To: design team
Subject: kick-off, underwater inspection vehicle with gripper arm

The regional water and hydropower authority is putting a framework contract out to tender. Its crews inspect lake intakes, dam gates and sea outfalls, and recover lost tools and instruments. Divers do this now, and many sites are too deep for them. We'll offer a small tethered underwater vehicle with a camera, lights and a gripper arm, at 100 a year.

What it must do:
- Work at 300 m in fresh and salt water, sealed to IP68. Each unit is checked for leaks before delivery.
- Run a normal 2-hour inspection from a small boat that has no generator.
- Swim ahead at 0.8 m/s in still water, turn on the spot, and rise and sink under control.
- Look 50° up and 50° down without tilting the vehicle, with at least 2,500 lm of its own light.
- Grip and bring up 1.5 kg. The jaws open to at least 100 mm at the tips and press with at least 60 N there. They keep their hold if power fails.
- Rise by itself if it goes dead with empty jaws, in fresh water too.

Handling:
- One person lifts it over the gunwale: 16 kg at most in air, with gloved hands.
- It travels in the crews' van drawers, 900 x 450 x 300 mm inside, with the arm fitted and the tether unplugged.
- A snagged tether may pull on the vehicle with 150 N from any side.

Upkeep:
- Crews recharge it overnight without opening a pressure housing.
- A depot fitter with hand tools can take out the electronics without dismantling the rest of the vehicle.
- It is rinsed with fresh water after the sea, and gets no other daily care.

Processes and suppliers are open. Please come back with a layout, the numbers behind it, and an honest list of what still has to be proved in the tank.

# The design

**What 300 m and two hours ask for**

Sea water at 300 m presses with 1,025 x 9.81 x 300 = 3.0 MPa. I size every housing for 3.6 MPa.

Energy comes next. Sent down the tether, it needs a source on the boat and thicker copper. Tether drag matters: a 4.5 mm cable lying across a 0.8 m/s flow drags about 0.5 x 1,025 x 1.2 x 0.0045 x 0.8² = 1.8 N per metre, and an 8 mm cable nearly twice that. So the battery goes on board and the tether carries data only. A 22.2 V, 10 Ah pack holds 222 Wh, which is 2.0 hours at a mean of 110 W.

Pack, main boards and camera share one hull. Two smaller hulls would add two more sealed ends and leads between them. The hull is 6061 tube, 120 mm outside, 3 mm thick and 285 mm long. Hoop stress is 3.6 x 60 / 3 = 72 MPa. Buckling matters more in a thin tube; over the 241 mm between the end spigots the usual short-tube formula gives about 9.6 MPa, 2.7 times the design pressure. Each end has two O-rings of 3 mm cord in a 2.5 mm gap.

The camera sits behind an acrylic dome and tilts about the dome's centre, so it looks squarely through the wall at every angle. A micro servo turns it 60° each way through one-to-one gears. Even 50 g of moving parts 20 mm off the axis would take only 0.01 N m of the servo's rated 0.06.

**Four thrusters, and no hold on pitch**

The front is about 0.38 x 0.23 m. With a drag coefficient of 1.3, 0.8 m/s takes 0.5 x 1,025 x 1.3 x 0.087 x 0.8² = 37 N. I plan on 35 N from each thruster. For 35 N, the water in the ring between the 40 mm hub and the 78 mm bore must leave at about 3.1 m/s, which takes 0.5 x 35 x 3.1 = 54 W. The motor gives 0.3 N m at 3,600 rpm, or 113 W, so the propeller needs to be just under 50% efficient.

Two thrusters push ahead and two push vertically, each pair 256 mm apart. Six would add sideways motion or pitch control, with two more motors, controllers and cable entries. The brief asks for neither, so I stay with four. The vertical pair must then push close to the centre of mass, because nothing corrects pitch. The float is waisted to 154 mm and the deck is cut away there to let their jets through.

Each motor is a flooded outrunner on water-lubricated polymer bushes, so no shaft seal can leak. Port and starboard propellers have opposite hands, and their torques cancel.

**An arm with one motion**

A wrist or elbow would need another sealed drive out at the bow, where weight tips the vehicle most. The arm therefore stays fixed and the pilot aims with the whole vehicle.

The jaws must hold without power. A self-locking screw does that; a spur gear train would need a brake. With Tr10 x 2 the lead angle is 4°, against a friction angle near 7.7°, and efficiency is about 0.34. The 0.9 N m gear motor then gives 2π x 0.9 x 0.34 / 0.002 = 960 N; I count on 950 N. Thrust bearings carry this, one in closing and one in opening, so the gearbox doesn't.

The screw pulls a rod, and the rod pulls the knuckle on which both jaws swing. Their heels slide on fixed pins 15 mm to each side. Closed, which is the weakest position, each tip presses with 475 x 15 / 92 = 77 N. A 15 mm stroke swings each jaw 45°.

In the arm, only the 8 mm push rod passes a moving seal, through two O-rings. At 300 m the water pushes it in with 3.0 x 50 = 150 N, which helps the grip and opposes opening.

Two clamps 99 mm apart carry the arm. A 15 N load at the tips, 310 mm ahead of the front clamp, puts about 47 N on the rear one. That clamp sits in a neck of the arm's end cap, whose shoulders take push and pull.

**Sheet, bar and mould**

At 100 a year the frame is routed from HDPE sheet, which is slightly lighter than water and needs no coating. Sheet thickness varies, so tabs are faced 1 mm down to size, and inside corners are relieved for a round cutter. Deck, yokes and arm beam tab into the side plates. The lamps' clamps, the arm's rear clamp and the lower half of its front clamp are acetal.

Housings are turned from 6061 and anodised; rods, pins and handles are stainless. Nylon washers keep the hull's tie nuts off the anodised rims. The thrusters' ducts, bases and nose cones number 400 a year each, so I mould them in polycarbonate with 1° of draft. Propellers come in two hands at 200 each, and I print those in PA12.

The float is subsea PVC foam of 250 kg/m³, which works at 300 m. Two foam blocks ahead of the vertical thrusters bear up the arm, and two steel weights at the stern level the vehicle.

**The stern end goes in last**

Eight potted cables, a switch, a relief valve and a depth sensor all pass through the rear cap. Thrusters, lamps and arm are fitted to the frame first. Then the cap lies behind the frame while the cable fittings are nutted in, the tray is screwed to it, and the whole end slides into the tube. The relief valve's port takes a vacuum pump for the leak check.

For service, four tie nuts come off, two M5 screws jack the cap off its O-rings, and cap and tray draw out astern. A channel under the float leaves 3 mm over the flange, and the tether's lead leaves through a slot in the float's stern. Folds in the cables give the slack. The charger plugs in where the tether does, so no housing is opened.

**Against the brief**

- 300 m and IP68: not shown yet, as the sums above cover only the tube. The rear cap with its eleven ports, the front flange, lamps and arm must be worked out for 3.6 MPa, then pressure-tested. The depth sensor reads to 100 bar: 300 m in the sea is 31.2 bar absolute, and a 30 bar sensor would end just short of it.
- Leak check on each unit: met for the hull, by vacuum. Lamps and arm are sealed off from it and have no such port, so they are checked in the pressure tank, as the second camera asked for below will be.
- Two hours: missed. 222 / 110 = 2.0 h leaves no reserve for cold or an ageing pack. The pack must grow, and the hull with it; a cold discharge has to show by how much.
- 0.8 m/s: 37 N needed against 70 N at standstill. To be tested, as thrust falls with speed. About 18 m of tether lying across such a current would use up the difference, so the buyer must say how much it has to tow.
- Turning, rising and sinking: provided by the two pairs; control is to be tested.
- Looking 50° up: met, as the float's front edge begins only 65° up. Looking 50° down: missed. The camera turns 60° each way, but beyond about 30° down the front cross bar and the deck stand in the middle of its picture. As the arm crosses it too, a second camera must look down from beside the arm; it costs a housing and a cable entry, and as the rear cap has no port free, the two lamps must share one. Light: the LEDs give 2 x 1,500 lm; mirror and glass must let 2,500 / 3,000 = 83% out. That is to be tested, and stronger LEDs must go in if it's less.
- Jaws: met on calculation, 124 mm between the ends of the bites against 100, 77 N at the tips against 60, and a self-locking screw.
- Bringing up 1.5 kg: the jaws hold it if friction reaches 15 / (2 x 77) = 0.1. The vertical thrusters' inlets face down, so they lift in reverse, with less than 70 N, and not with the vehicle level. I estimate 25 mm between the centres of buoyancy and mass. Then 0.2 kg at the tips tips the vehicle about 17° bow down, and the full load hangs at about 55°, where lifting it takes 15 / cos 55° = 26 N. Reverse thrust is to be tested. The tilt stays open: the buyer must say whether it will do, and if not, a further vertical thruster must hold the pitch.
- Rising when dead: to be tested. I estimate 4 N of lift in sea water and only 1 N in fresh, from which the foam's shrinkage at 300 m must still be taken. Handles 77 mm high weigh 50 g more in water than 54 mm ones, which would take half of that 1 N. So the foam blocks are 101 mm wide instead of 96, which lifts 30 g, and the stern weights 91 mm long instead of 94, which saves 25 g. More foam has to carry what the larger pack and the second camera add. Final trim is made in a tank.
- Mass: met as drawn, 12.5 kg nominal, and about 13.8 kg counting all leads, board parts and the dense foam. The larger pack and hull, the second camera and their foam may add 2.2 kg at most, and have still to be weighed.
- Drawer: met as drawn, about 775 x 407 x 290 mm over jaws, cable folds, dome nuts and handles, with the loose end of the tether's lead tucked in. A longer hull may push the cable folds out by 125 mm at most.
- Gloved lifting: not shown. Gloves need about 50 mm under the handles. These stand 77 mm above the yoke, and less half the rod and the foam that is 77 - 5 - 22 = 50 mm; at 54 mm they would leave only 27 mm. Nothing is left over, so the crews' gloves are to be tried; the drawer has room for handles 5 mm higher.
- Tether pull of 150 N: the handle rod sees 150 x 77 / 98 = 118 MPa, against a yield of about 205 MPa. The yoke has only 2.25 mm of HDPE on each side of the handle's socket, so that joint must be worked out and pull-tested, and the yokes made thicker if it yields; handles of 77 mm load it 77 / 54 = 1.4 times as hard as handles of 54 mm would.
- Overnight charging: met, as 10 Ah at 4 A take 2.5 hours and a slower finish.
- Service with hand tools: to be tested. Battery and main boards draw out astern, and the cables' slack for this is to be tried. The tether's lead is 4.5 mm thick and comes down through the float where only 3 mm is free over the flange, so a closed hole would bar the way. A 5 mm slot therefore opens hole and bush to the stern, and the lead leaves with the cap. Nothing closes this slot yet, so the lead can work out of it and get near the surge propellers. A cable tie round the bush's head must hold it in, and is cut for service. The gripper's driver sits on the control board, as it wouldn't come out this way from the arm; only a board with the lead's plug stays on the motor. The camera doesn't come out this way; whether a long key through the empty tube frees it has to be tried.
- Rinsing as the only care: to be tested, as stainless screws sit in anodised aluminium and there is no anode; if the aluminium corrodes, one must be added.

One more weak spot: the vertical thrusters sit an estimated 6 mm behind the centre of mass. Full vertical thrust tips the vehicle about 7° at the start, and more at speed. The pair must move to the centre of mass once the larger pack has its place. Tooling and unit cost are not costed.

The model you get with this doesn't show the larger pack and hull, the second camera, the foam for them, the vertical thrusters' new place and the tie round the lead's bush yet. We can't release it before these are settled.

design.py (build123d, millimetres) builds the pieces and their assembly, and ends with product, the parts list, where each made piece names the folder of its shop programs. Its other words: bodies: what moves as one, the first standing still; joins: how the copies of a body hold; joints: a tree, each at 0 in the pose drawn; flexible: thin and springy; stops: copies that meet at the end of a range; loops: pins that close a linkage; couples: gears, screws, belts and cables; cables: drawn only; order: each copy with the way it comes from, and how far; show: about six seconds of the product at work; slack: loose by nature, but captive; in_place: wound, tied or threaded where it sits; yearly: how many are made in a year; spec: the ratings, loads, sizes and flows of such a product; drives: what moves each axis; tools: tool points with their payload; balances: it walks, flies, swims or balances. Part 1 of 3:

FILE: design.py
"""Tethered inspection ROV with four ducted thrusters, a tilting camera, two lamps and a gripper arm. Bow toward -y, port toward +x."""
import math

from build123d import *


# ---- Frame
HALF = 180  # middle to a side plate's inner face
PLATE = 10
HEIGHT = 230
PLAY = 0.3  # of a tab in its mortise
REBATE, TAB_R = 1, 2  # each tab is faced to size, as the sheet's thickness varies, and its corners lead it in
RELIEF_R = 3.2  # corner reliefs of tabs and mortises
SIDE_CORNERS = [(-228, 0, 10), (216, 0, 24), (216, HEIGHT, 14), (-200, HEIGHT, 20), (-228, 196, 20)]  # y, z, radius
LIFT_Y, LIFT_Z = 5, 126  # the vertical thrusters push beside the centre of mass, as no thruster holds the pitch
UPRIGHT_W = 46  # of a side plate, where it carries a vertical thruster
UPRIGHT_FRONT, UPRIGHT_REAR = LIFT_Y - UPRIGHT_W / 2, LIFT_Y + UPRIGHT_W / 2
SIDE_WINDOWS = [(-122, UPRIGHT_FRONT, 137, 163), (UPRIGHT_REAR, 196, 139, 163), (-180, UPRIGHT_FRONT, 74, 110), (UPRIGHT_REAR, 196, 74, 97),
                (-150, UPRIGHT_FRONT, 14, 40), (UPRIGHT_REAR, 175, 14, 40)]  # y0, y1, z0, z1
WINDOW_R = 10
DECK_Z = 52  # underside
DECK_TOP = DECK_Z + PLATE
DECK_BOW, DECK_STERN = -222, 212
DECK_TABS, TAB = (-125, -68, 150), 32
DECK_WAIST = (80, -34, 90)  # x, y0, y1 of the openings under the vertical thrusters
DECK_WINDOWS = [(-28, 28, -60, 20), (-28, 28, 45, 135)]
SLOT_Y, SLOT_W, SLOT_L = -156, 21, 100
KIDNEY = [(82, -160), (100, -155), (119, -163)]  # middle line of the curved slots
BAR_D, BAR_TAP = 16, 21
BARS = [(-205, 74), (196, 22)]  # y, z
STUD_L, STUD_OUT = 36, 18  # STUD_OUT: beyond a plate's inner face
BULKHEADS, BULKHEAD_T = (-98, 171), 15
BULKHEAD_HALF = 78
SPLIT = 0.5  # of each clamp half from its axis
YOKE_LOW, YOKE_TAB, YOKE_TOP, YOKE_SCREW = 38, 56, 74, 65  # above the hull's axis
YOKE_BARREL, YOKE_HOLE = 22, 35  # from the yoke's end
BARREL_D, BARREL_L, BARREL_HOLE = 10, 12, 10.2
CABLE_PITCH = 5.1
BAND_W, BAND_T, BAND_HEAD = 3.6, 1.2, (6.4, 6.2, 4.6)  # cable ties
LAMP_LANE, LAMP_BANDS, ARM_BANDS = 68, (0, 55), (32, 150)  # where the leads lie on the deck and under it, and are tied
BUNDLE_LANE, BUNDLE_BAND = 86, 135  # three leads pass outside the rear saddle
ROD_NOTCH = 7
CLEAR = {3: 3.4, 4: 4.5, 5: 5.5, 6: 6.6}  # ISO 273, medium
WEIGHT, WEIGHT_TAP = (91, 30, 20), 12  # the vehicle lies level, with 4 N of lift in sea water and 1 N in fresh water
WEIGHTS, WEIGHT_PITCH, WEIGHT_AFT = [(x, 196) for x in (-128, 128)], 50, 9  # the screws stand behind the ducts, where a key reaches them

# ---- Float and handles
FLOAT_T, FLOAT_EDGE = 35, 4
FLOAT_Z = HEIGHT - FLOAT_T
FLOAT_CORNERS = [(63, -149, 8), (102, -215, 6), (HALF, -215, 6), (HALF, -51, 6), (77, -24, 18), (77, 87, 24), (HALF, 125, 6), (HALF, 215, 6), (150, 216, 20), (120, 240, 30)]
FLOAT_STERN = (0, 250, 900)
STUD_Z, STUD_PITCH = 215, 54
ANCHOR_D, ANCHOR_L, ANCHOR_HOLE = 10, 20, 10.2  # threaded inserts in the foam
YOKE_ROOM = BULKHEAD_T + 1.2  # under the float
FLANGE_ROOM_W, FLANGE_ROOMS = 92, [(-122, BULKHEADS[0]), (BULKHEADS[1], 260)]  # y0, y1; the rear one is open to the stern
FOAM_BLOCK, FOAM_BLOCK_AT = (101, FLOAT_T, 116), (127.5, -71)  # under the float, where they bear the arm up
HANDLE_SLOT = (158, 20)
HANDLE_D, HANDLE_X, HANDLE_R, HANDLE_H, HANDLE_TAP = 10, 68, 15, 77, 16  # HANDLE_H: above the yoke
HANDLE_LEG, HANDLE_SOCKET, HANDLE_ROD = 60, (10.5, 62), 120  # the legs stand in the yoke, which takes the tether's pull
CONNECTOR_HALF, HOOK_EYE = 44, 36
BUSH_Y, BUSH_D, BUSH_HEAD, BUSH_BORE, BUSH_H, BUSH_L = 209, 11.9, 16, 6, 9, 20
BUSH_SLOT = 5  # opens float and bush to the stern, so that the tether's lead leaves with the rear cap

# ---- Pressure hull
HULL_Z, HULL_D, HULL_BORE = 134, 120, 114
HULL_FRONT, HULL_L = -106, 285
HULL_REAR = HULL_FRONT + HULL_L
LAND_D, LAND_L = 115, 24
SPIGOT_D, SPIGOT_L, SPIGOT_BORE = 114.9, 22, 104
SEAL_GROOVES, SEAL_GROOVE_D, SEAL_GROOVE_W = (-9, -17), 110, 4.15  # O-rings 107 x 3 are stretched 3 % onto them
FLANGE_D, FLANGE_T, FLANGE_WEB = 142, 10, 5
TIE_R, TIE_L, TIE_WASHER = 65.5, 321, 0.8
JACK_ANGLE = 20  # two M5 threads in each rim, for screws that push it off the tube
TIE_XY = TIE_R * math.sqrt(0.5)
DOME_R, DOME_WALL, DOME_RIM_D, DOME_RIM_T, DOME_SEAT = 42, 6, 96, 5, 9
DOME_Y = HULL_FRONT - DOME_SEAT - DOME_RIM_T
DOME_GROOVE = (41, 44.4, 2)  # radii and depth, for an O-ring 82 x 2.5
RING_D, RING_BORE, RING_T, RING_SKIRT, RING_PCD, RING_SCREWS = 116, 85, 4, 3.5, 106, 8
RING_TAP, BRACKET_TAP = 9, 7
BRACKET_PCD = 85
CAP_T = 12
PORT_D = 10.2  # for M10 penetrators
PORT_R, PORT_STEP = 40, 34.5  # five ports above the tray and five below it stand round the switch, and leave room for fingers
PORTS = [(PORT_R * math.cos(a), PORT_R * math.sin(a)) for a in (math.radians(middle + PORT_STEP * k) for middle in (90, 270) for k in range(-2, 3))] + [(0, 0)]
GLAND_THREAD, GLAND_L, GLAND_PLUG = 18, 22, 6
POST_X, POST_L, POST_TAP = 42, 30, 7.5

# ---- Electronics
TRAY_W, TRAY_L, TRAY_T, TRAY_R, TRAY_Z = 104, 212, 2, 2, 10  # TRAY_Z: underside above the hull's axis
TRAY_REAR = HULL_REAR - POST_L
TRAY_EAR, TRAY_EAR_H, TRAY_LIP, TRAY_LIP_H = 14, 16, 60, 16
TRAY_WAY = (-57, 76, 9)  # y from the tray's rear, length, width
STANDOFF_D, STANDOFF_L = 4.2, 8
PCB_T, PCB_HOLE, PCB_R = 1.6, 3.2, 3
PCB_Z = HULL_Z + TRAY_Z + STANDOFF_L
POWER_PCB, POWER_HOLES, POWER_Y = (96, 50), (88, 30), 123
PACK_LEAD_PITCH, PACK_LEAD_HOLE = 12, 3.7
CONTROL_PCB, CONTROL_HOLES, CONTROL_Y = (80, 96), (72, 88), 37
MODEM, MODEM_HOLES, MODEM_Y = (66, 38), (58, 30), -37
BATTERY, BATTERY_Y, CUSHION = (74, 140, 44), 16, 2
STRAP_YS, STRAP_W, STRAP_T = (MODEM_Y, 60), 16, 1.2
ESC, ESC_XS, ESC_Y = (18, 36, 8), (-30, -10, 10, 30), 122
GUIDE_D, GUIDE_T, GUIDE_X = 113.2, 5, 20
GUIDE_WINDOWS = [(-26, 26, 14, 38), (-26, 26, -42, -12)]

# ---- Camera tilt, about the dome's centre: z ahead, y up
TILT = 60
GEAR_M, GEAR_TEETH, GEAR_BACKLASH, GEAR_W = 1, 30, 0.2, 3.5
GEAR_CENTRES = GEAR_M * GEAR_TEETH
CHEEK_X, CHEEK_T, CHEEK_W = 25, 4, 12
CRADLE_X = CHEEK_X - 0.4
PIVOT_D, PIVOT_L, TRUNNION_HOLE, BOND = 3, 10, 7, 0.1
BRACKET_Z, BRACKET_T = -(DOME_RIM_T + DOME_SEAT + FLANGE_WEB), 4
CAMERA, CAMERA_HOLES, CAMERA_Z, LENS_BLOCK = 32, 28, -6, 16
SERVO_X = -7.3  # underside of its ears
SERVO_CL, SERVO_W, SERVO_EARS, SERVO_ET, SERVO_HX = 22.8, 12.2, 32.3, 2.5, 27.8
SERVO_UP, SERVO_DOWN, SERVO_AX, SERVO_BOSS, SERVO_BH = 6.8, 15.9, 6.1, 11.6, 4
SERVO_SPLINE, SERVO_SH, PINION_BORE = 4.8, 3, 4.7
SERVO_MID, SERVO_TOP = SERVO_AX - SERVO_CL / 2, SERVO_UP + SERVO_BH + SERVO_SH
PINION_TOP = CRADLE_X + SERVO_X

# ---- Thruster, along z from the duct's inlet
THRUSTER_X = 128
SURGE_Y, SURGE_Z = 150, 118
DUCT_BORE_R, DUCT_WALL, DUCT_L, DRAFT = 39, 3.6, 52, 1
FLARE_R, FLARE_Z, FLARE_ANGLE = 12, 11.6, 55
VANE_Z, VANE_T, CONE_WALL = 46, 2.6, 2.5
PAD_X, PAD_Z, PAD_HOLES, PAD_BOSS, PAD_H, PAD_DEPTH = HALF - THRUSTER_X, 26, 19, 12, 14, 10
INSERT_HOLE, INSERT_L = 5.6, 8  # for heat-set inserts M4, 6.3 over the knurl
HUB_R, BASE_Z, BASE_TOP, BASE_WALL = 20, 2, 12, 3
FOOT_R, FOOT_W, FOOT_L, FOOT_SEAT = 41, 8, 9, 44.6
SCREW_PILOT, SCREW_CLEAR, SCREW_ROOM = 2.5, 3.2, 6.2  # for thread-forming screws 2.9 in polycarbonate
ARM_Z = (BASE_Z + BASE_TOP) / 2
STATOR_D, STATOR_BORE, STATOR_Z, STATOR_TOP = 28, 11.1, 13, 33
SHAFT_D, BUSH_OD = 5, 7
BELL_D, BELL_Z, BELL_TOP = 35, 14, 39
PROP_R, PROP_PITCH, PROP_Z, PROP_WEB, PROP_SCREW_R, BLADES = 38, 60, 27, 2.5, 9, 3
BLADE = [(18.5, 22, 3), (26, 28, 2.4), (33, 30, 1.9), (39, 24, 1.5)]  # radius, chord, thickness
TAIL_Z, TAIL_TIP, NOSE_TIP = 44.5, 72, -28
NOSE_SCREW_R, NOSE_SEAT, LEAD_R, LEAD_HOLE = 14, -0.5, 11.5, 5.6
COLLAR_Z = -5.2

# ---- Lamp, along z from the seat of its glass
LAMP_X, LAMP_Y, LAMP_Z = 140, -191, 168
LAMP_D, LAMP_TAIL_D, LAMP_L, LAMP_THREAD = 46, 38, 54, 42
LAMP_ROOM_D, LAMP_ROOM = 28, 16
LAMP_GROOVE = (15.5, 18.3, 1.6)  # radii and depth, for an O-ring 31 x 2
GLASS_D, GLASS_T = 38, 6
STAR_T, STAR_X, STAR_TAP = 1.6, 8, 6
LAMP_PORT_Y, LAMP_WIRE_Y, LAMP_WIRE_D, LAMP_TAP = -9, -10.5, 5, 21
CLAMP_Y, CLAMP_T, CLAMP_D, CLAMP_FOOT, CLAMP_PITCH = -146, 12, 50, 30, 18
CLAMP_LUG, CLAMP_LOW, CLAMP_SLIT, PINCH_Y, CLAMP_TAP = 12, -37, 3.4, -30, 17

# ---- Gripper arm, along z aft from the red collar's face
ARM_AXIS_Z, ARM_FACE = 28, -404
ARM_D, ARM_BELL_D, ARM_END_D = 42, 49, 46
ARM_FRONT, ARM_REAR = 20.3, 304
ARM_BORE, ARM_SEAT_D, ARM_LAND_D, ARM_THREAD = 37, 39, 41, 40
ARM_GROOVE_D, ARM_GROOVE_W, ARM_GROOVE_AT = 37.7, 2.65, 4  # O-rings 37 x 2 are stretched 2 % onto them
NOSE_D, NOSE_L, NOSE_END = 44, 20, 56
NOSE_ROOM_D, NOSE_ROOM = 22, 38  # guides the clevis
RINSE_Z, RINSE_SPOT = 16, (6, 0.3)  # the screw on top of the collar
JAW_SLOT, JAW_SLOT_DEPTH, PIN_SLOT, PIN_SLOT_DEPTH = 8.3, 16.5, 10.5, 12
ROD_D, ROD_BORE, ROD_GROOVES, ROD_GROOVE_D, ROD_STUD = 8, 8.1, (40, 44.5), 11.3, 8
ROD_BUSH_D, ROD_BUSH_L = 10, 6.5
HEEL_X, HEEL_Z, HEEL_PIN, HEEL_GRIP, HEEL_SPOT = 15, 6, 5, 26, 8
JAW_OPEN = 45
STROKE = HEEL_X * math.tan(math.radians(JAW_OPEN))
KNUCKLE_Z = HEEL_Z - STROKE
JAW_T, JAW_LAP, JAW_LAP_R, KNUCKLE_R, KNUCKLE_PIN = 8, 3.9, 11, 7.5, 6
HEEL_END = HEEL_X / math.cos(math.radians(JAW_OPEN))
SHOE, SHOE_R, SHOE_BORE = 8, 2, HEEL_PIN + 0.03  # spreads the pin's force over the slot's flank
JAW_EYE, HEEL_SLOT = KNUCKLE_PIN + 0.03, (HEEL_END - HEEL_X + SHOE + 1, SHOE + 0.1)
JAW_BACK = [(29.5, 38), (5, 96)]  # outer arc; closed jaw, across and ahead of the knuckle
JAW_TIP = [(0, 95), (0, 88)]
JAW_BITE = [(11.5, 52), (7, 13)]  # inner arc
TEETH, TOOTH_H, TOOTH_FIRST, TOOTH_PITCH = 7, 2.5, 16, 8.5  # along the bite, from the tip
JAW_HOLES = [(19, 22, 12), (20.5, 39, 10), (18.5, 55, 8), (9.5, 80, 4)]
CLEVIS_W, CLEVIS_H, CLEVIS_GAP, CLEVIS_THROAT, CLEVIS_L = 12, 17, 8.2, 22, 30
CLEVIS_D, CLEVIS_TONGUE, CLEVIS_VENT, CLEVIS_VENT_X = 21.9, 9, 3, 7  # its round body takes the jaws' side loads into the collar
NUT_Z, NUT_L, NUT_D, NUT_FLANGE_D, NUT_FLANGE_T, NUT_TAP = NOSE_END + 1, 46, 16, 33, 6, 31
BUFFER_D, BUFFER_T, BUFFER_SEAT = 15, 2, 1.5  # on a spigot of the drive nut; it is squeezed on the rod's bush as the jaws open fully, and stops the motor's rotor
LEAD_D, LEAD, SCREW_TIP = 10, 2, 91  # the screw locks itself
BLOCK_Z, BLOCK_L, BLOCK_D, BLOCK_WALL = 134, 32, 38.9, 4
THRUST_D, THRUST_T = 18, 5.5  # thrust ball bearing SF10-18M
THRUST_NUT_D, THRUST_NUT_L, THRUST_NUT_FLATS = 18, 9, 16  # takes the thrust of opening
COUPLING_D, COUPLING_END, SET_SCREW_Z = 17, 163, 155
GUIDE_PIN, GUIDE_PIN_X, GUIDE_PIN_L, GUIDE_PIN_IN = 5, 13.5, 50, 9
MOTOR_Z = BLOCK_Z + BLOCK_L
MOTOR_D, MOTOR_GEAR, MOTOR_CAN, MOTOR_BOSS, MOTOR_PCD, MOTOR_SHAFT, MOTOR_SHAFT_L = 36, 33, 57, 22, 28, 8, 20
MOTOR_TAIL, TERMINAL_X, TERMINAL, TERMINAL_SLOT = 2, 11.8, (0.5, 3.2, 6), (0.7, 3.8)
GRIP_PCB_D, GRIP_PCB_Z, GRIP_PLUG = 34, MOTOR_Z + MOTOR_GEAR + MOTOR_CAN + MOTOR_TAIL, (0, -9.5)  # the board carries only the lead's plug
SLEEVE_D, SLEEVE_BORE, SLEEVE_L, SLEEVE_EDGE = 38.7, 35, BLOCK_Z - NOSE_END, 0.4
END_CAP_T, END_CAP_L = 33, 24
NECK_D, NECK_AT, NECK_L = 36, 8, 21  # on the end cap, for the tail clamp; its shoulders take push and pull
SPANNER_X, SPANNER_HOLE = 13, 4  # for a pin spanner
E_CLIPS = {3.2: (7, 0.6), 4: (9, 0.7)}  # DIN 6799: outside and thickness, by groove
HEEL_CLIP, KNUCKLE_CLIP = E_CLIPS
BEAM_Y, BEAM_T = -168, 25  # BEAM_Y: rear face
CHIN_SCREW_X, BEAM_BOLT_X, HEAD_ROOM = 32, 135, 16
CHIN_TOP, CHIN_BOTTOM, CHIN_H = 120, 40, 26
NUT_SEAT, NUT_ROOM = 11, 13  # under the arm's axis, and across: the pockets for the clamps' nuts
TAIL_Y, TAIL_T, TAIL_HALF, TAIL_SCREW_X = ARM_FACE + ARM_REAR + NECK_AT + NECK_L / 2, 20, 38, 27

UP = (Align.CENTER, Align.CENTER, Align.MIN)
DOWN = (Align.CENTER, Align.CENTER, Align.MAX)
CUT = Mode.SUBTRACT
X, Y, Z = Vector(1, 0, 0), Vector(0, 1, 0), Vector(0, 0, 1)
SIDES = (1, -1)  # port, starboard


# ---- Sketches that several pieces use
def half_section(points):
    """The half section of a round piece, from (diameter, z) corners."""
    with BuildSketch(Plane.XZ) as section:
        Polygon(*[(d / 2, z) for d, z in points], align=None)
    return section.sketch


def outline(corners):
    """A closed outline from (x, y, corner radius)."""
    with BuildSketch() as shape:
        Polygon(*[c[:2] for c in corners], align=None)
        for x, y, radius in corners:
            if radius:
                fillet(shape.vertices().sort_by_distance((x, y, 0))[0], radius)
    return shape.sketch


def mirrored(corners):
    """The port corners, then the same ones to starboard."""
    return corners + [(-x, y, r) for x, y, r in reversed(corners) if x]


def window(x0, x1, y0, y1, radius=WINDOW_R):
    with Locations(((x0 + x1) / 2, (y0 + y1) / 2)):
        RectangleRounded(x1 - x0, y1 - y0, radius, mode=CUT)


def relief(x, y, toward_x, toward_y):
    """Clears the square inside corner at x, y for a round cutter."""
    shift = (RELIEF_R - 0.3) * math.sqrt(0.5)
    with Locations((x + toward_x * shift, y + toward_y * shift)):
        Circle(RELIEF_R, mode=CUT)


def mortise(x, y, w, h):
    w, h = w + PLAY, h + PLAY
    with Locations((x, y)):
        Rectangle(w, h, mode=CUT)
    for i in SIDES:
        for j in SIDES:
            relief(x + i * w / 2, y + j * h / 2, -i, -j)


def rebate(z):
    """Faces the tabs at both ends, from z upward."""
    with Locations(*[(s * (HALF + PLATE), 0, z) for s in SIDES]):
        Box(2 * PLATE, 4 * HALF, REBATE, align=UP, mode=CUT)


def holes(points, d):
    with Locations(*points):
        Circle(d / 2, mode=CUT)


def facing(at, way, x_dir=None):
    """A place whose z points along way."""
    return Location(Plane(at, x_dir, way) if x_dir else Plane(at, z_dir=way))


def drilled(at, way, d, depth):
    with Locations(facing(at, way)):
        Cylinder(d / 2, depth, align=UP, mode=CUT)


def tapped(at, way, d, pitch, depth):
    """A blind thread, and its core hole 2 pitches further."""
    drilled(at, way, d, depth)
    drilled(at, way, d - pitch, depth + 2 * pitch)


def circle_of(radius, count, start=0):
    return [(radius * math.cos(a), radius * math.sin(a)) for a in (math.radians(start + 360 * k / count) for k in range(count))]


def corners_of(w, h):
    return [(i * w / 2, j * h / 2) for i in SIDES for j in SIDES]


def gear_outline(turn=0):
    """Involute teeth of 20 degrees, one of them at the angle turn."""
    pitch_r, pressure = GEAR_M * GEAR_TEETH / 2, math.radians(20)
    base_r, root_r, tip_r = pitch_r * math.cos(pressure), pitch_r - 1.25 * GEAR_M, pitch_r + GEAR_M
    involute = lambda r: math.tan(math.acos(base_r / r)) - math.acos(base_r / r)
    half = lambda r: (math.pi * GEAR_M - GEAR_BACKLASH * 2) / 4 / pitch_r + involute(pitch_r) - involute(max(r, base_r))
    with BuildSketch() as gear:
        with BuildLine():
            for k in range(GEAR_TEETH):
                middle = math.radians(turn + 360 * k / GEAR_TEETH)
                at = lambda r, side, on=0: (r * math.cos(middle + on + side * half(r)), r * math.sin(middle + on + side * half(r)))
                ThreePointArc(at(root_r, -1), at(pitch_r, -1), at(tip_r, -1))
                Line(at(tip_r, -1), at(tip_r, 1))
                ThreePointArc(at(tip_r, 1), at(pitch_r, 1), at(root_r, 1))
                Line(at(root_r, 1), at(root_r, -1, 2 * math.pi / GEAR_TEETH))
        make_face()
    return gear.sketch


# ---- Frame
STUD_YS = [y + s * STUD_PITCH / 2 for y in BULKHEADS for s in (-1, 1)]
PAD_CENTRES = [(LIFT_Y, LIFT_Z + PAD_Z), (SURGE_Y + PAD_Z, SURGE_Z)]
SIDE_HOLES = {6: [(y, STUD_Z) for y in STUD_YS] + BARS,
              5: [(y, HULL_Z + YOKE_SCREW) for y in BULKHEADS],
              4: [(y + a, z + b) for y, z in PAD_CENTRES for a, b in corners_of(PAD_HOLES, PAD_HOLES)] + [(CLAMP_Y, LAMP_Z + s * CLAMP_PITCH / 2) for s in SIDES]}
WEIGHT_SCREWS = [(x + s * WEIGHT_PITCH / 2, y + WEIGHT_AFT) for x, y in WEIGHTS for s in SIDES]
BEAM_BOLTS, CHIN_SCREWS = ([(s * x, BEAM_Y - BEAM_T / 2) for s in SIDES] for x in (BEAM_BOLT_X, CHIN_SCREW_X))
TAIL_SCREWS = [(s * TAIL_SCREW_X, TAIL_Y) for s in SIDES]
HANDLE_FEET = [(s * HANDLE_X, y) for y in BULKHEADS for s in SIDES]
BANDS = {1: [(s * LAMP_LANE, y) for s in SIDES for y in LAMP_BANDS] + [(0, y) for y in ARM_BANDS], 3: [(s * BUNDLE_LANE, BUNDLE_BAND) for s in SIDES]}  # by the number of leads
BAND_HOLES = [(x + s * (count * CABLE_PITCH / 2 + BAND_T + 0.1), y) for count, places in BANDS.items() for x, y in places for s in SIDES]
DECK_HOLES = {6: HANDLE_FEET, 5: BEAM_BOLTS + TAIL_SCREWS + WEIGHT_SCREWS, 4: BAND_HOLES}
BEAM_H = DECK_Z - ARM_AXIS_Z


def make_side_plate():
    """x runs aft, y up."""
    with BuildPart() as plate:
        with BuildSketch():
            add(outline(SIDE_CORNERS))
            for opening in SIDE_WINDOWS:
                window(*opening)
            for y in DECK_TABS:
                mortise(y, DECK_Z + (PLATE + REBATE) / 2, TAB, PLATE - REBATE)
            for y in BULKHEADS:
                mortise(y + REBATE / 2, HULL_Z + (YOKE_LOW + YOKE_TAB) / 2, BULKHEAD_T - REBATE, YOKE_TAB - YOKE_LOW)
            mortise(BEAM_Y - (BEAM_T - REBATE) / 2, ARM_AXIS_Z + (SPLIT + BEAM_H) / 2, BEAM_T - REBATE, BEAM_H - SPLIT)
            for size, points in SIDE_HOLES.items():
                holes(points, CLEAR[size])
        extrude(amount=PLATE)
    return plate.part


def make_deck():
    x, front, rear = DECK_WAIST
    with BuildPart() as deck:
        with BuildSketch():
            add(outline(mirrored([(HALF, DECK_BOW, 4), (HALF, front, 4), (x, front, 30), (x, rear, 30), (HALF, rear, 4), (HALF, DECK_STERN, 4)])))
            with Locations(*[(s * HALF, y) for s in SIDES for y in DECK_TABS]):
                RectangleRounded(2 * PLATE, TAB, TAB_R)
            for s in SIDES:
                for y in DECK_TABS:
                    for end in SIDES:
                        relief(s * HALF, y + end * TAB / 2, s, end)
                SlotArc(Edge.make_three_point_arc(*[(s * a, b) for a, b in KIDNEY]), SLOT_W - 2, mode=CUT)
            window(-SLOT_L / 2, SLOT_L / 2, SLOT_Y - SLOT_W / 2, SLOT_Y + SLOT_W / 2, 6)
            for opening in DECK_WINDOWS:
                window(*opening)
            for size, points in DECK_HOLES.items():
                holes(points, CLEAR[size])
            holes(CHIN_SCREWS, HEAD_ROOM)
        extrude(amount=PLATE)
        rebate(0)
    return deck.part


def hull_seat(up):
    """The bore for the hull, with notches for its tie rods."""
    Circle(HULL_D / 2, mode=CUT)
    with Locations(*[(s * TIE_XY, up * TIE_XY / 2) for s in SIDES]):
        SlotCenterToCenter(TIE_XY, ROD_NOTCH, rotation=90, mode=CUT)


def make_saddle():
    """About the hull's axis, y up."""
    low = DECK_TOP - HULL_Z
    with BuildPart() as saddle:
        with BuildSketch():
            add(outline(mirrored([(BULKHEAD_HALF, low, 2), (BULKHEAD_HALF, -SPLIT, 2)])))
            hull_seat(-1)
        extrude(amount=BULKHEAD_T)
        for s in SIDES:
            drilled((s * HANDLE_X, low, BULKHEAD_T / 2), (0, 1, 0), CLEAR[6], -low)
    return saddle.part


def make_yoke():
    with BuildPart() as yoke:
        with BuildSketch():
            add(outline(mirrored([(BULKHEAD_HALF, SPLIT, 2), (BULKHEAD_HALF, YOKE_LOW, 14), (HALF + PLATE, YOKE_LOW, TAB_R), (HALF + PLATE, YOKE_TAB, TAB_R), (HALF, YOKE_TAB, 0), (HALF, YOKE_TOP, 2)])))
            hull_seat(1)
            for s in SIDES:
                relief(s * HALF, YOKE_TAB, s, 1)
            holes([(s * (HALF - YOKE_BARREL), YOKE_SCREW) for s in SIDES], BARREL_HOLE)
        extrude(amount=BULKHEAD_T)
        rebate(BULKHEAD_T - REBATE)
        for s in SIDES:
            drilled((s * HANDLE_X, 0, BULKHEAD_T / 2), (0, 1, 0), CLEAR[6], YOKE_TOP)
            drilled((s * HANDLE_X, YOKE_TOP, BULKHEAD_T / 2), (0, -1, 0), *HANDLE_SOCKET)
            with Locations(facing((s * HANDLE_X, YOKE_TOP - HANDLE_SOCKET[1], BULKHEAD_T / 2), (0, -1, 0))):
                Cone(HANDLE_SOCKET[0] / 2, 0, 0.3 * HANDLE_SOCKET[0], align=UP, mode=CUT)  # the drill's point
            drilled((s * HALF, YOKE_SCREW, BULKHEAD_T / 2), (-s, 0, 0), CLEAR[5], YOKE_HOLE)
    return yoke.part


def make_arm_beam():
    """The upper half of the arm's clamp, from plate to plate. About the arm's axis, y up."""
    with BuildPart() as beam:
        with BuildSketch():
            add(outline(mirrored([(HALF + PLATE, SPLIT, TAB_R), (HALF + PLATE, BEAM_H, TAB_R)])))
            Circle(ARM_D / 2, mode=CUT)
        extrude(amount=BEAM_T)
        rebate(BEAM_T - REBATE)
        for x, _ in BEAM_BOLTS + CHIN_SCREWS:
            drilled((x, 0, BEAM_T / 2), (0, 1, 0), CLEAR[5], BEAM_H)
    return beam.part


def make_arm_clamp():
    with BuildPart() as chin:
        with BuildSketch():
            add(outline(mirrored([(CHIN_BOTTOM, -CHIN_H, 40), (CHIN_TOP, -7, 3), (CHIN_TOP, -SPLIT, 2)])))
            Circle(ARM_D / 2, mode=CUT)
        extrude(amount=BEAM_T)
        for s in SIDES:
            drilled((s * CHIN_SCREW_X, 0, BEAM_T / 2), (0, -1, 0), CLEAR[5], CHIN_H)
            drilled((s * CHIN_SCREW_X, -NUT_SEAT, BEAM_T / 2), (0, -1, 0), NUT_ROOM, CHIN_H)
    return chin.part


def make_tail_clamp():
    """Either half of the arm's second clamp. About the arm's axis, y away from the split."""
    with BuildPart() as half:
        with BuildSketch():
            add(outline(mirrored([(TAIL_HALF, SPLIT, 1), (TAIL_HALF, BEAM_H, 1)])))
            Circle(NECK_D / 2, mode=CUT)
        extrude(amount=TAIL_T / 2, both=True)
        for s in SIDES:
            drilled((s * TAIL_SCREW_X, 0, 0), (0, 1, 0), CLEAR[5], BEAM_H)
            drilled((s * TAIL_SCREW_X, NUT_SEAT, 0), (0, 1, 0), NUT_ROOM, BEAM_H)
    return half.part


def make_cross_bar():
    with BuildPart() as bar:
        Cylinder(BAR_D / 2, 2 * HALF)
        for s in SIDES:
            tapped((0, 0, s * HALF), (0, 0, -s), 6, 1, BAR_TAP)
    return bar.part


def make_trim_weight():
    with BuildPart() as weight:
        Box(*WEIGHT, align=DOWN)
        for s in SIDES:
            tapped((s * WEIGHT_PITCH / 2, WEIGHT_AFT, 0), (0, 0, -1), 5, 0.8, WEIGHT_TAP)
    return weight.part


YOKE_GROOVE = HULL_Z + YOKE_TOP - FLOAT_Z


def make_float():
    """Its underside lies on z = 0. The rear cap draws out astern under it, with the tray."""
    with BuildPart() as foam:
        with BuildSketch():
            add(outline(mirrored(FLOAT_CORNERS + [FLOAT_STERN])))
            with Locations(*[(0, y) for y in BULKHEADS]):
                SlotOverall(*HANDLE_SLOT, mode=CUT)
        extrude(amount=FLOAT_T)
        fillet(foam.edges().group_by(Axis.Z)[-1], FLOAT_EDGE)
        with BuildSketch():  # room for the yokes and the hull's flanges
            with Locations(*[(0, y) for y in BULKHEADS]):
                Rectangle(2 * HALF + 2, YOKE_ROOM)
            for y0, y1 in FLANGE_ROOMS:
                with Locations((0, (y0 + y1) / 2)):
                    RectangleRounded(FLANGE_ROOM_W, y1 - y0, 6)
        extrude(amount=YOKE_GROOVE, mode=CUT)
        drilled((0, BUSH_Y, 0), (0, 0, 1), BUSH_D + 0.1, FLOAT_T)
        with Locations((0, BUSH_Y, 0)):
            Box(BUSH_SLOT, FLOAT_STERN[1] - BUSH_Y, FLOAT_T, align=(Align.CENTER, Align.MIN, Align.MIN), mode=CUT)
        for s in SIDES:
            for y in STUD_YS:
                drilled((s * HALF, y, STUD_Z - FLOAT_Z), (-s, 0, 0), ANCHOR_HOLE, ANCHOR_L)
    return foam.part


def make_buoyancy_block():
    with BuildPart() as foam:
        Box(*FOAM_BLOCK, align=DOWN)
    return foam.part


def make_handle():
    """z = 0 lies on the yoke."""
    with BuildPart() as handle:
        with BuildLine(Plane.XZ):
            FilletPolyline((-HANDLE_X, -HANDLE_LEG), (-HANDLE_X, HANDLE_H), (HANDLE_X, HANDLE_H), (HANDLE_X, -HANDLE_LEG), radius=HANDLE_R)
        with BuildSketch(Plane((-HANDLE_X, 0, -HANDLE_LEG))):
            Circle(HANDLE_D / 2)
        sweep()
        for s in SIDES:
            tapped((s * HANDLE_X, 0, -HANDLE_LEG), (0, 0, 1), 6, 1, HANDLE_TAP)
    return handle.part


BUSH_OUTSIDE = [(BUSH_D - 1, -BUSH_L), (BUSH_D, 0.5 - BUSH_L), (BUSH_D, 0), (BUSH_HEAD, 0), (BUSH_HEAD, 4), (BUSH_HEAD - 6, BUSH_H)]


def make_lead_bush():
    """Takes the tether's lead through the float."""
    with BuildPart() as bush:
        revolve(half_section([(BUSH_BORE, -BUSH_L), *BUSH_OUTSIDE, (BUSH_BORE, BUSH_H)]), Axis.Z)
        Box(BUSH_SLOT, BUSH_HEAD, 3 * BUSH_L, align=(Align.CENTER, Align.MIN, Align.CENTER), mode=CUT)
    return bush.part


# ---- Pressure hull; round pieces are listed as (diameter, z) from one face to the other
HULL_MOUTH = [(LAND_D + 2.4, 0), (LAND_D, 3.5), (LAND_D, LAND_L), (HULL_BORE, LAND_L + 1)]
SPIGOT = [(SPIGOT_D - 1.2, -SPIGOT_L), (SPIGOT_D, 2 - SPIGOT_L), (SPIGOT_D, 0), (FLANGE_D - 1, 0), (FLANGE_D, 0.5)]
SPIGOT_MOUTH = [(SPIGOT_BORE, 0.5 - SPIGOT_L), (SPIGOT_BORE + 1, -SPIGOT_L)]
rim = lambda thickness: [(FLANGE_D, thickness - 1), (FLANGE_D - 2, thickness)]
TIES = corners_of(2 * TIE_XY, 2 * TIE_XY)
JACKS = circle_of(TIE_R, 2, JACK_ANGLE)
RING_HOLES = circle_of(RING_PCD / 2, RING_SCREWS, 22.5)
BRACKET_HOLES = circle_of(BRACKET_PCD / 2, 2, 45)
DOME_BORE = 2 * (DOME_R - DOME_WALL)
FLANGE_MOUTH = [(DOME_RIM_D + 0.2, FLANGE_T), (DOME_RIM_D + 0.2, DOME_SEAT), (DOME_BORE, DOME_SEAT), (DOME_BORE, -FLANGE_WEB)]


def groove(z, width, d_in, d_out, mode=CUT):
    """A ring-shaped groove from z upward."""
    revolve(half_section([(d_in, z), (d_out, z), (d_out, z + width), (d_in, z + width)]), Axis.Z, mode=mode)


def make_hull_tube():
    with BuildPart() as tube:
        revolve(half_section([(HULL_D, 0), *HULL_MOUTH, *[(d, HULL_L - z) for d, z in reversed(HULL_MOUTH)], (HULL_D, HULL_L)]), Axis.Z)
    return tube.part


def make_front_flange():
    """z = 0 bears on the tube's end."""
    with BuildPart() as flange:
        revolve(half_section([*SPIGOT, *rim(FLANGE_T), *FLANGE_MOUTH, (SPIGOT_BORE, -FLANGE_WEB), *SPIGOT_MOUTH]), Axis.Z)
        for z in SEAL_GROOVES:
            groove(z, SEAL_GROOVE_W, SEAL_GROOVE_D, LAND_D)
        groove(DOME_SEAT - DOME_GROOVE[2], DOME_GROOVE[2], 2 * DOME_GROOVE[0], 2 * DOME_GROOVE[1])
        for x, y in TIES:
            drilled((x, y, 0), (0, 0, 1), CLEAR[4], FLANGE_T)
        for x, y in JACKS:
            drilled((x, y, 0), (0, 0, 1), 5, FLANGE_T)
        for x, y in RING_HOLES:
            tapped((x, y, FLANGE_T), (0, 0, -1), 3, 0.5, RING_TAP)
        for x, y in BRACKET_HOLES:
            tapped((x, y, -FLANGE_WEB), (0, 0, 1), 3, 0.5, BRACKET_TAP)
    return flange.part


def make_rear_cap():
    with BuildPart() as cap:
        revolve(half_section([*SPIGOT, *rim(CAP_T), (0, CAP_T), (0, 0), (SPIGOT_BORE, 0), *SPIGOT_MOUTH]), Axis.Z)
        for z in SEAL_GROOVES:
            groove(z, SEAL_GROOVE_W, SEAL_GROOVE_D, LAND_D)
        for x, y in TIES:
            drilled((x, y, 0), (0, 0, 1), CLEAR[4], CAP_T)
        for x, y in JACKS:
            drilled((x, y, 0), (0, 0, 1), 5, CAP_T)
        for x, y in PORTS:
            drilled((x, y, 0), (0, 0, 1), PORT_D, CAP_T)
        for s in SIDES:
            tapped((s * POST_X, 0, 0), (0, 0, 1), 4, 0.7, POST_TAP)
    return cap.part


RING_OUTSIDE = [(RING_D - 1.6, RING_T), (RING_D, RING_T - 0.8), (RING_D, -RING_SKIRT)]
RING_INSIDE = [(DOME_RIM_D + 1.4, -RING_SKIRT), (DOME_RIM_D + 0.4, 0.5 - RING_SKIRT), (DOME_RIM_D + 0.4, 0), (RING_BORE + 1, 0), (RING_BORE, 0.5), (RING_BORE, RING_T)]


def make_dome_ring():
    with BuildPart() as ring:
        revolve(half_section(RING_OUTSIDE + RING_INSIDE), Axis.Z)
        with Locations(*RING_HOLES):
            Cylinder(CLEAR[3] / 2, 4 * RING_T, mode=CUT)
    return ring.part


# ---- Electronics
BOARD_POSTS = [(a, y + b) for pitch, y in ((POWER_HOLES, POWER_Y), (CONTROL_HOLES, CONTROL_Y), (MODEM_HOLES, MODEM_Y)) for a, b in corners_of(*pitch)]
TRAY_FRONT = TRAY_REAR - TRAY_L
TRAY_BEND = TRAY_R + TRAY_T
STRAP_X = BATTERY[0] / 2 + STRAP_T / 2
TRAY_SLOTS = [(s * STRAP_X, y, 2.4, STRAP_W + 0.4) for s in SIDES for y in STRAP_YS] + [(0, TRAY_REAR + TRAY_WAY[0], *TRAY_WAY[1:])]
TRAY_FLANGES = [(s * POST_X, TRAY_EAR, TRAY_EAR_H, 1) for s in SIDES] + [(0, TRAY_LIP, TRAY_LIP_H, -1)]  # x, width, depth, end


def make_tray():
    """x and y as in the vehicle; its underside lies on z = 0."""
    with BuildPart() as tray:
        with BuildSketch():
            with Locations((0, (TRAY_FRONT + TRAY_REAR) / 2)):
                RectangleRounded(TRAY_W, TRAY_L - 2 * TRAY_BEND, 2)
            holes(BOARD_POSTS, STANDOFF_D)
            for x, y, w, h in TRAY_SLOTS:
                window(x - w / 2, x + w / 2, y - h / 2, y + h / 2, min(w, h) / 2 - 0.8)
        extrude(amount=TRAY_T)
        for x, width, depth, end in TRAY_FLANGES:
            face = TRAY_REAR if end > 0 else TRAY_FRONT
            with BuildSketch(Plane.YZ.offset(x)):
                with Locations((face - end * TRAY_BEND, -TRAY_R)):
                    Circle(TRAY_BEND)
                    Circle(TRAY_R, mode=CUT)
                    Rectangle(TRAY_BEND, TRAY_BEND, align=(Align.MIN if end > 0 else Align.MAX, Align.MIN), mode=Mode.INTERSECT)
                with Locations((face - end * TRAY_T / 2, -TRAY_R)):
                    Rectangle(TRAY_T, depth - TRAY_R, align=(Align.CENTER, Align.MAX))
            extrude(amount=width / 2, both=True)
        for s in SIDES:
            drilled((s * POST_X, TRAY_REAR, -TRAY_Z), (0, -1, 0), CLEAR[4], TRAY_T)
            drilled((s * GUIDE_X, TRAY_FRONT, -TRAY_Z), (0, 1, 0), CLEAR[4], TRAY_T)
    return tray.part


def make_tray_guide():
    """Carries the tray's front end in the tube."""
    with BuildPart() as guide:
        with BuildSketch():
            Circle(GUIDE_D / 2)
            for opening in GUIDE_WINDOWS:
                window(*opening)
            holes([(s * GUIDE_X, 0) for s in SIDES], CLEAR[4])
        extrude(amount=GUIDE_T)
    return guide.part


def bare_board(size, pitch):
    with BuildPart() as board:
        with BuildSketch():
            RectangleRounded(*size, PCB_R)
            holes(corners_of(*pitch), PCB_HOLE)
        extrude(amount=PCB_T)
    return board.part


def make_power_board():
    x, y = POWER_PLUGS["battery"]
    with BuildPart() as board:
        add(bare_board(POWER_PCB, POWER_HOLES))
        for s in SIDES:
            drilled((x + s * PACK_LEAD_PITCH / 2, y, 0), (0, 0, 1), PACK_LEAD_HOLE, PCB_T)
    return board.part


def make_control_board():
    return bare_board(CONTROL_PCB, CONTROL_HOLES)


def make_gripper_board():
    with BuildPart() as board:
        with BuildSketch():
            Circle(GRIP_PCB_D / 2)
            with Locations(*[(s * TERMINAL_X, 0) for s in SIDES]):
                SlotOverall(*TERMINAL_SLOT[::-1], rotation=90, mode=CUT)
        extrude(amount=PCB_T)
    return board.part


# ---- Camera tilt
SERVO_HOLES = [SERVO_MID + s * SERVO_HX / 2 for s in SIDES]


def make_camera_bracket():
    back = BRACKET_Z - BRACKET_T
    with BuildPart() as bracket:
        with BuildSketch(Plane.XY.offset(back)):
            Circle(SPIGOT_BORE / 2 - 0.5)
            Circle(DOME_BORE / 2, mode=CUT)
            with Locations(*[(s * (CHEEK_X + 7), 0) for s in SIDES]):
                Rectangle(14, CHEEK_W)
            holes(BRACKET_HOLES, CLEAR[3])
        extrude(amount=BRACKET_T)
        with BuildSketch(*[Plane.YZ.offset(s * (CHEEK_X + CHEEK_T / 2)) for s in SIDES]):  # cheeks
            Circle(CHEEK_W / 2)
            Rectangle(CHEEK_W, -BRACKET_Z, align=(Align.CENTER, Align.MAX))
            Circle((PIVOT_D + BOND) / 2, mode=CUT)
        extrude(amount=CHEEK_T / 2, both=True)
        with BuildSketch(Plane.YZ.offset(SERVO_X)):  # the servo's bridge
            Polygon((-42, back + 2), (42, back + 2), (42, back - 3), (16, -GEAR_CENTRES - 10), (-26, -GEAR_CENTRES - 10), (-42, back - 3), align=None)
            with Locations((SERVO_MID, -GEAR_CENTRES)):
                Rectangle(SERVO_CL + 0.5, SERVO_W + 0.5, mode=CUT)
                Rectangle(SERVO_CL + 0.5, 2 * SERVO_W, align=(Align.CENTER, Align.MAX), mode=CUT)
            holes([(y, -GEAR_CENTRES) for y in SERVO_HOLES], 1.6)
        extrude(amount=5)
    return bracket.part


def make_camera_cradle():
    with BuildPart() as cradle:
        with BuildSketch(Plane.XY.offset(CAMERA_Z)):
            RectangleRounded(CAMERA + 6, CAMERA + 2, 3)
            RectangleRounded(LENS_BLOCK + 2, LENS_BLOCK + 2, 1, mode=CUT)
            holes(corners_of(CAMERA_HOLES, CAMERA_HOLES), 1.7)
        extrude(amount=6)
        with BuildSketch(*[Plane.YZ.offset(s * (CRADLE_X - 4)) for s in SIDES]):  # trunnions
            Circle(6)
        extrude(amount=4, both=True)
        extrude(Plane.YZ.offset(-CRADLE_X) * gear_outline(-90), amount=GEAR_W, dir=(1, 0, 0))
        for s in SIDES:
            drilled((s * CRADLE_X, 0, 0), (-s, 0, 0), PIVOT_D + 0.1, TRUNNION_HOLE)
    return cradle.part


def make_servo_pinion():
    """In the servo's coordinates; the 21 teeth of the spline bite into its bore, and a screw clamps it."""
    with BuildPart() as pinion:
        extrude(Plane.XY.offset(PINION_TOP - GEAR_W + 0.4) * gear_outline(90 + 180 / GEAR_TEETH), amount=GEAR_W - 0.4, dir=(0, 0, 1))
        with Locations((0, 0, PINION_TOP)):
            Cylinder(4.5, PINION_TOP - SERVO_TOP + SERVO_SH - 0.4, align=DOWN)
        drilled((0, 0, SERVO_TOP), (0, 0, -1), PINION_BORE, SERVO_SH)
        for x, y in circle_of(SERVO_HOLES[0], 4):  # reach the servo's screw
            drilled((x, y, PINION_TOP), (0, 0, -1), 6, GEAR_W)
        with Locations((0, 0, PINION_TOP)):
            CounterBoreHole(1.15, 2.2, PINION_TOP - SERVO_TOP - 1.5)
    return pinion.part


# ---- Thruster
TAPER = math.tan(math.radians(DRAFT))
FLARE = Vector(DUCT_BORE_R + (VANE_Z - FLARE_Z) * TAPER + DUCT_WALL / 2 + FLARE_R, FLARE_Z)  # centre of the bell mouth's arcs
on_flare = lambda radius, angle: FLARE + Vector(-radius, 0).rotate(Axis.Z, angle)
LIP = on_flare(FLARE_R, FLARE_ANGLE)
ARMS = circle_of(1, 4, 45)
BASE_WAIST = (BASE_Z + STATOR_TOP) / 2  # where the core pins meet


def duct_moulding():
    """The nozzle with four mounting bosses, and the tail cone on four vanes."""
    inner, outer = FLARE_R + DUCT_WALL / 2, FLARE_R - DUCT_WALL / 2
    with BuildPart() as duct:
        for y, z in corners_of(PAD_HOLES, PAD_HOLES):
            with BuildSketch(Plane((PAD_X, y, PAD_Z + z), Y, X)):
                Circle(PAD_BOSS / 2)
            extrude(amount=-PAD_H, taper=-DRAFT)
        for turn in (0, 90, 180, 270):  # ribs from boss to boss
            with BuildSketch(Plane((PAD_X - 1, 0, PAD_Z), Y, X)):
                with Locations(Rot(0, 0, turn) * Pos(PAD_HOLES / 2, 0)):
                    Rectangle(2, PAD_HOLES)
            extrude(amount=1 - PAD_H, taper=-DRAFT)
        Cylinder(DUCT_BORE_R + DUCT_WALL / 2, DUCT_L, align=UP, mode=CUT)
        with BuildSketch(Plane.XZ):
            with BuildLine():
                mouth = ThreePointArc(*[on_flare(inner, FLARE_ANGLE * k / 2) for k in range(3)])
                lip = TangentArc(mouth @ 1, on_flare(outer, FLARE_ANGLE), tangent=mouth % 1)
                ThreePointArc(lip @ 1, on_flare(outer, FLARE_ANGLE / 2), on_flare(outer, 0))
                Polyline(on_flare(outer, 0), (DUCT_BORE_R + 3.4, DUCT_L), (DUCT_BORE_R + 1, DUCT_L), (DUCT_BORE_R, VANE_Z), mouth @ 0)
            make_face()
            with BuildLine():
                Polyline((HUB_R - CONE_WALL, TAIL_Z), (HUB_R, TAIL_Z), (HUB_R, VANE_Z))
                TangentArc((HUB_R, VANE_Z), (2, TAIL_TIP), tangent=(-3 * TAPER, 1))
                Polyline((2, TAIL_TIP), (0, TAIL_TIP), (0, TAIL_TIP - CONE_WALL), (1.2, TAIL_TIP - CONE_WALL))
                TangentArc((HUB_R - CONE_WALL, TAIL_Z), (1.2, TAIL_TIP - CONE_WALL), tangent=(-2 * TAPER, 1))
            make_face()
        revolve(axis=Axis.Z)
        for x, y in ARMS:
            way = Vector(x, y)
            with BuildSketch(Plane(way * (HUB_R - 1.8), Z.cross(way), way)):
                with BuildLine():
                    Polyline((VANE_T / 2, VANE_Z), (VANE_T / 4, DUCT_L - 0.5), (-VANE_T / 4, DUCT_L - 0.5), (-VANE_T / 2, VANE_Z))
                    ThreePointArc((-VANE_T / 2, VANE_Z), (0, VANE_Z - VANE_T / 2), (VANE_T / 2, VANE_Z))
                make_face()
            extrude(amount=DUCT_BORE_R - HUB_R + 3.6)
            with BuildSketch(Plane(way * (FOOT_SEAT - 1.5) + Z * (ARM_Z - SCREW_ROOM / 2), way, Z)):  # land for a screw's head
                Rectangle(3, SCREW_ROOM)
            extrude(amount=SCREW_ROOM + 0.5, taper=0.6)
            with BuildSketch(Plane(way * (FOOT_SEAT + 3) + Z * (ARM_Z - SCREW_ROOM / 2), way, Z)):
                Rectangle(6, SCREW_ROOM - 0.4)
            extrude(amount=SCREW_ROOM + 0.5, taper=-0.6, mode=CUT)
            with BuildSketch(Plane(way * (FOOT_R - 3) + Z * BASE_TOP, way, Z)):  # pocket for a foot of the base
                Rectangle(6, FOOT_W + 0.2)
            extrude(amount=-BASE_TOP, taper=-DRAFT, mode=CUT)
        for y, z in corners_of(PAD_HOLES, PAD_HOLES):
            drilled((PAD_X, y, PAD_Z + z), (-1, 0, 0), INSERT_HOLE, PAD_DEPTH)
    return duct.part


def make_thruster_duct():
    with BuildPart() as duct:
        add(duct_moulding())
        for x, y in ARMS:
            drilled((FOOT_R * x, FOOT_R * y, ARM_Z), (x, y, 0), SCREW_CLEAR, 6)
    return duct.part


def base_moulding():
    """Four arms on a cored hub, and the tube that carries the stator outside and the bushes inside."""
    edge, floor = 2 * (HUB_R - (ARM_Z - BASE_Z) * TAPER), BASE_Z + BASE_WALL
    with BuildPart() as base:
        revolve(half_section([(BUSH_OD + 0.8, BASE_Z), (edge, BASE_Z), (2 * HUB_R, ARM_Z), (edge, BASE_TOP), (edge - 2 * BASE_WALL + 0.6, BASE_TOP), (edge - 2 * BASE_WALL, floor), (STATOR_BORE + 2.3, floor),
                              (STATOR_BORE + 1.9, STATOR_Z), (STATOR_BORE - 0.1, STATOR_Z), (STATOR_BORE - 0.5, STATOR_TOP - 0.5), (STATOR_BORE - 1.3, STATOR_TOP), (BUSH_OD + 0.8, STATOR_TOP),
                              (BUSH_OD - 0.1, STATOR_TOP - 0.45), (BUSH_OD - 0.5, BASE_WAIST), (BUSH_OD - 0.1, BASE_Z + 0.45)]), Axis.Z)
        with BuildSketch(Plane.XY.offset(BASE_TOP)):  # bosses for the nose cone's screws
            with Locations(*[(0, s * NOSE_SCREW_R) for s in SIDES]):
                Circle(3.4)
        extrude(amount=floor - BASE_TOP - 1, taper=-DRAFT)
        for x, y in ARMS:
            way = Vector(x, y)
            with BuildSketch(Plane(way * (HUB_R - 1) + Z * ARM_Z, Z.cross(way), way)):
                Ellipse(1.9, 4.6)
            extrude(amount=FOOT_R - HUB_R)
            with Locations(facing(way * (FOOT_R - 1) + Z * ARM_Z, -way)):
                Cylinder(2.9, FOOT_L - 1, align=UP)
            with BuildSketch(Plane(way * (FOOT_R - BASE_WALL / 2) + Z * ARM_Z, way, Z)):
                Rectangle(BASE_WALL, FOOT_W)
            extrude(amount=ARM_Z - BASE_Z, both=True, taper=DRAFT)
        with Locations(*[(0, s * NOSE_SCREW_R, BASE_Z) for s in SIDES]):
            Cone(SCREW_PILOT / 2 - 0.08, SCREW_PILOT / 2 + 0.04, BASE_TOP - BASE_Z, align=UP, mode=CUT)
        drilled((-LEAD_R, 0, BASE_Z), (0, 0, 1), LEAD_HOLE, BASE_TOP)
    return base.part


def make_thruster_base():
    with BuildPart() as base:
        add(base_moulding())
        drilled((0, 0, BASE_Z), (0, 0, 1), BUSH_OD, STATOR_TOP)
        for x, y in ARMS:
            drilled((FOOT_R * x, FOOT_R * y, ARM_Z), (-x, -y, 0), SCREW_PILOT, FOOT_L - 1)
    return base.part

def nose_body(inset=0):
    """The nose cone filled solid, or what lies inset under its skin."""
    with BuildPart() as body:
        with BuildSketch(Plane.XZ):
            with BuildLine():
                Polyline((0, NOSE_TIP + inset), (0, BASE_Z), (HUB_R - inset, BASE_Z))
                side = TangentArc((HUB_R - inset, BASE_Z), (7 - 0.7 * inset, NOSE_TIP + 2.6 + 0.7 * inset), tangent=(-2 * TAPER, -1))
                TangentArc((0, NOSE_TIP + inset), side @ 1, tangent=(1, 0))
            make_face()
        revolve(axis=Axis.Z)
    return body.part


def make_nose_cone():
    with BuildPart() as nose:
        with BuildSketch(Plane.XY.offset(BASE_Z)):  # wells for the screws
            with Locations(*[(0, s * NOSE_SCREW_R) for s in SIDES]):
                Circle(SCREW_ROOM / 2 + 1.7)
        extrude(amount=NOSE_TIP - BASE_Z, taper=-DRAFT)
        add(nose_body(CONE_WALL / 2), mode=Mode.INTERSECT)
        add(nose_body() - nose_body(CONE_WALL))
        with BuildSketch(Plane.XY.offset(NOSE_SEAT)):
            with Locations(*[(0, s * NOSE_SCREW_R) for s in SIDES]):
                Circle(SCREW_ROOM / 2)
        extrude(amount=NOSE_TIP, taper=-DRAFT, mode=CUT)
        for s in SIDES:
            drilled((0, s * NOSE_SCREW_R, BASE_Z), (0, 0, -1), SCREW_CLEAR, BASE_Z - NOSE_SEAT)
        drilled((-LEAD_R, 0, BASE_Z), (0, 0, -1), LEAD_HOLE, -NOSE_TIP)
    return nose.part


def propeller(hand):
    """Three blades of constant pitch on a hub that goes over the motor's bell."""
    with BuildPart() as prop:
        for k in range(BLADES):
            for radius, chord, thickness in BLADE:
                with BuildSketch(Plane.YZ.rotated((0, 0, 360 * k / BLADES)).offset(radius)):
                    with Locations((0, PROP_Z)):
                        Ellipse(chord / 2, thickness / 2, rotation=hand * math.degrees(math.atan(PROP_PITCH / (2 * math.pi * radius))))
            loft()
        with Locations((0, 0, PROP_Z)):
            Cylinder(PROP_R, DUCT_L, mode=Mode.INTERSECT)
        for k in range(BLADES):  # each root runs on into the hub
            radius, chord, thickness = BLADE[0]
            with BuildSketch(Plane.YZ.rotated((0, 0, 360 * k / BLADES)).offset(radius)):
                with Locations((0, PROP_Z)):
                    Ellipse(chord / 2, thickness / 2, rotation=hand * math.degrees(math.atan(PROP_PITCH / (2 * math.pi * radius))))
            extrude(amount=-4)
        with Locations((0, 0, BELL_TOP + PROP_WEB)):
            Cylinder(HUB_R, BELL_TOP + PROP_WEB - BELL_Z, align=DOWN)
        drilled((0, 0, BELL_TOP), (0, 0, -1), BELL_D + 0.3, BELL_TOP)
        for s in SIDES:
            drilled((s * PROP_SCREW_R, 0, BELL_TOP), (0, 0, 1), CLEAR[3], PROP_WEB)
    return prop.part


def make_right_propeller():
    return propeller(1)


def make_left_propeller():
    with BuildPart() as prop:
        add(mirror(propeller(1), Plane.XZ, mode=Mode.PRIVATE))
    return prop.part


# ---- Lamp
LAMP_NOSE = [(LAMP_THREAD - 1.6, 0), (LAMP_THREAD, -0.8), (LAMP_THREAD, -11.5), (LAMP_D, -11.5), (LAMP_D, -24)]
LAMP_TAIL = [(LAMP_TAIL_D, -28), (LAMP_TAIL_D, 1 - LAMP_L), (LAMP_TAIL_D - 2, -LAMP_L)]
LAMP_RELIEF = (-11.5, 2.5, LAMP_THREAD - 1.6)  # z, width, diameter
BEZEL_BACK, BEZEL_FACE = -10.5, GLASS_T + 3
BEZEL_OUTSIDE = [(LAMP_D - 3, BEZEL_FACE), (LAMP_D, BEZEL_FACE - 1.5), (LAMP_D, BEZEL_BACK)]
BEZEL_INSIDE = [(LAMP_THREAD, BEZEL_BACK), (LAMP_THREAD, 1.5), (GLASS_D + 1.3, 1.5), (GLASS_D + 0.3, 2), (GLASS_D + 0.3, GLASS_T), (GLASS_D - 6, GLASS_T), (GLASS_D - 6, BEZEL_FACE)]
BEZEL_RELIEF = (-1, 2.5, LAMP_THREAD + 0.3)
STAR_TOP = STAR_T - LAMP_ROOM
REFLECTOR_OUTSIDE = [(10.5, STAR_TOP), (10.5, STAR_TOP + 3), (LAMP_ROOM_D - 0.2, -7), (LAMP_ROOM_D - 0.2, -0.2)]
REFLECTOR_INSIDE = [(LAMP_ROOM_D - 3, -0.2), (8, STAR_TOP + 3.5), (8, STAR_TOP)]


def make_lamp_body():
    with BuildPart() as body:
        revolve(half_section([(0, -LAMP_ROOM), (LAMP_ROOM_D, -LAMP_ROOM), (LAMP_ROOM_D, 0), *LAMP_NOSE, *LAMP_TAIL, (0, -LAMP_L)]), Axis.Z)
        groove(*LAMP_RELIEF, LAMP_D)
        groove(-LAMP_GROOVE[2], LAMP_GROOVE[2], 2 * LAMP_GROOVE[0], 2 * LAMP_GROOVE[1])
        for s in SIDES:
            tapped((s * STAR_X, 0, -LAMP_ROOM), (0, 0, -1), 2.5, 0.45, STAR_TAP)
        tapped((0, LAMP_PORT_Y, -LAMP_L), (0, 0, 1), 10, 1.5, LAMP_TAP)
        drilled((0, LAMP_WIRE_Y, -LAMP_ROOM), (0, 0, -1), LAMP_WIRE_D, LAMP_L - LAMP_ROOM - LAMP_TAP)
    return body.part


def make_lamp_bezel():
    with BuildPart() as bezel:
        revolve(half_section(BEZEL_OUTSIDE + BEZEL_INSIDE), Axis.Z)
        groove(*BEZEL_RELIEF[:2], GLASS_D, BEZEL_RELIEF[2])
    return bezel.part


def make_reflector():
    with BuildPart() as reflector:
        revolve(half_section(REFLECTOR_OUTSIDE + REFLECTOR_INSIDE), Axis.Z)
    return reflector.part


CLAMP_REACH = HALF - LAMP_X


def make_lamp_clamp():
    """About the lamp's axis; x points to the side plate, y up."""
    with BuildPart() as clamp:
        with BuildSketch() as shape:
            Circle(CLAMP_D / 2)
            Rectangle(CLAMP_REACH, CLAMP_FOOT, align=(Align.MIN, Align.CENTER))
            Rectangle(2 * CLAMP_LUG, -CLAMP_LOW, align=(Align.CENTER, Align.MAX))
            fillet([v for v in shape.vertices() if abs(math.hypot(v.X, v.Y) - CLAMP_D / 2) < 0.01 and v.X > -CLAMP_D / 2 + 1], 4)
            Circle(LAMP_TAIL_D / 2, mode=CUT)
            Rectangle(CLAMP_SLIT, -CLAMP_LOW, align=(Align.CENTER, Align.MAX), mode=CUT)
        extrude(amount=CLAMP_T / 2, both=True)
        drilled((0, PINCH_Y, 0), (-1, 0, 0), CLEAR[4], CLAMP_LUG)
        drilled((0, PINCH_Y, 0), (1, 0, 0), 4, CLAMP_LUG)
        for s in SIDES:
            tapped((CLAMP_REACH, s * CLAMP_PITCH / 2, 0), (-1, 0, 0), 4, 0.7, CLAMP_TAP)
    return clamp.part
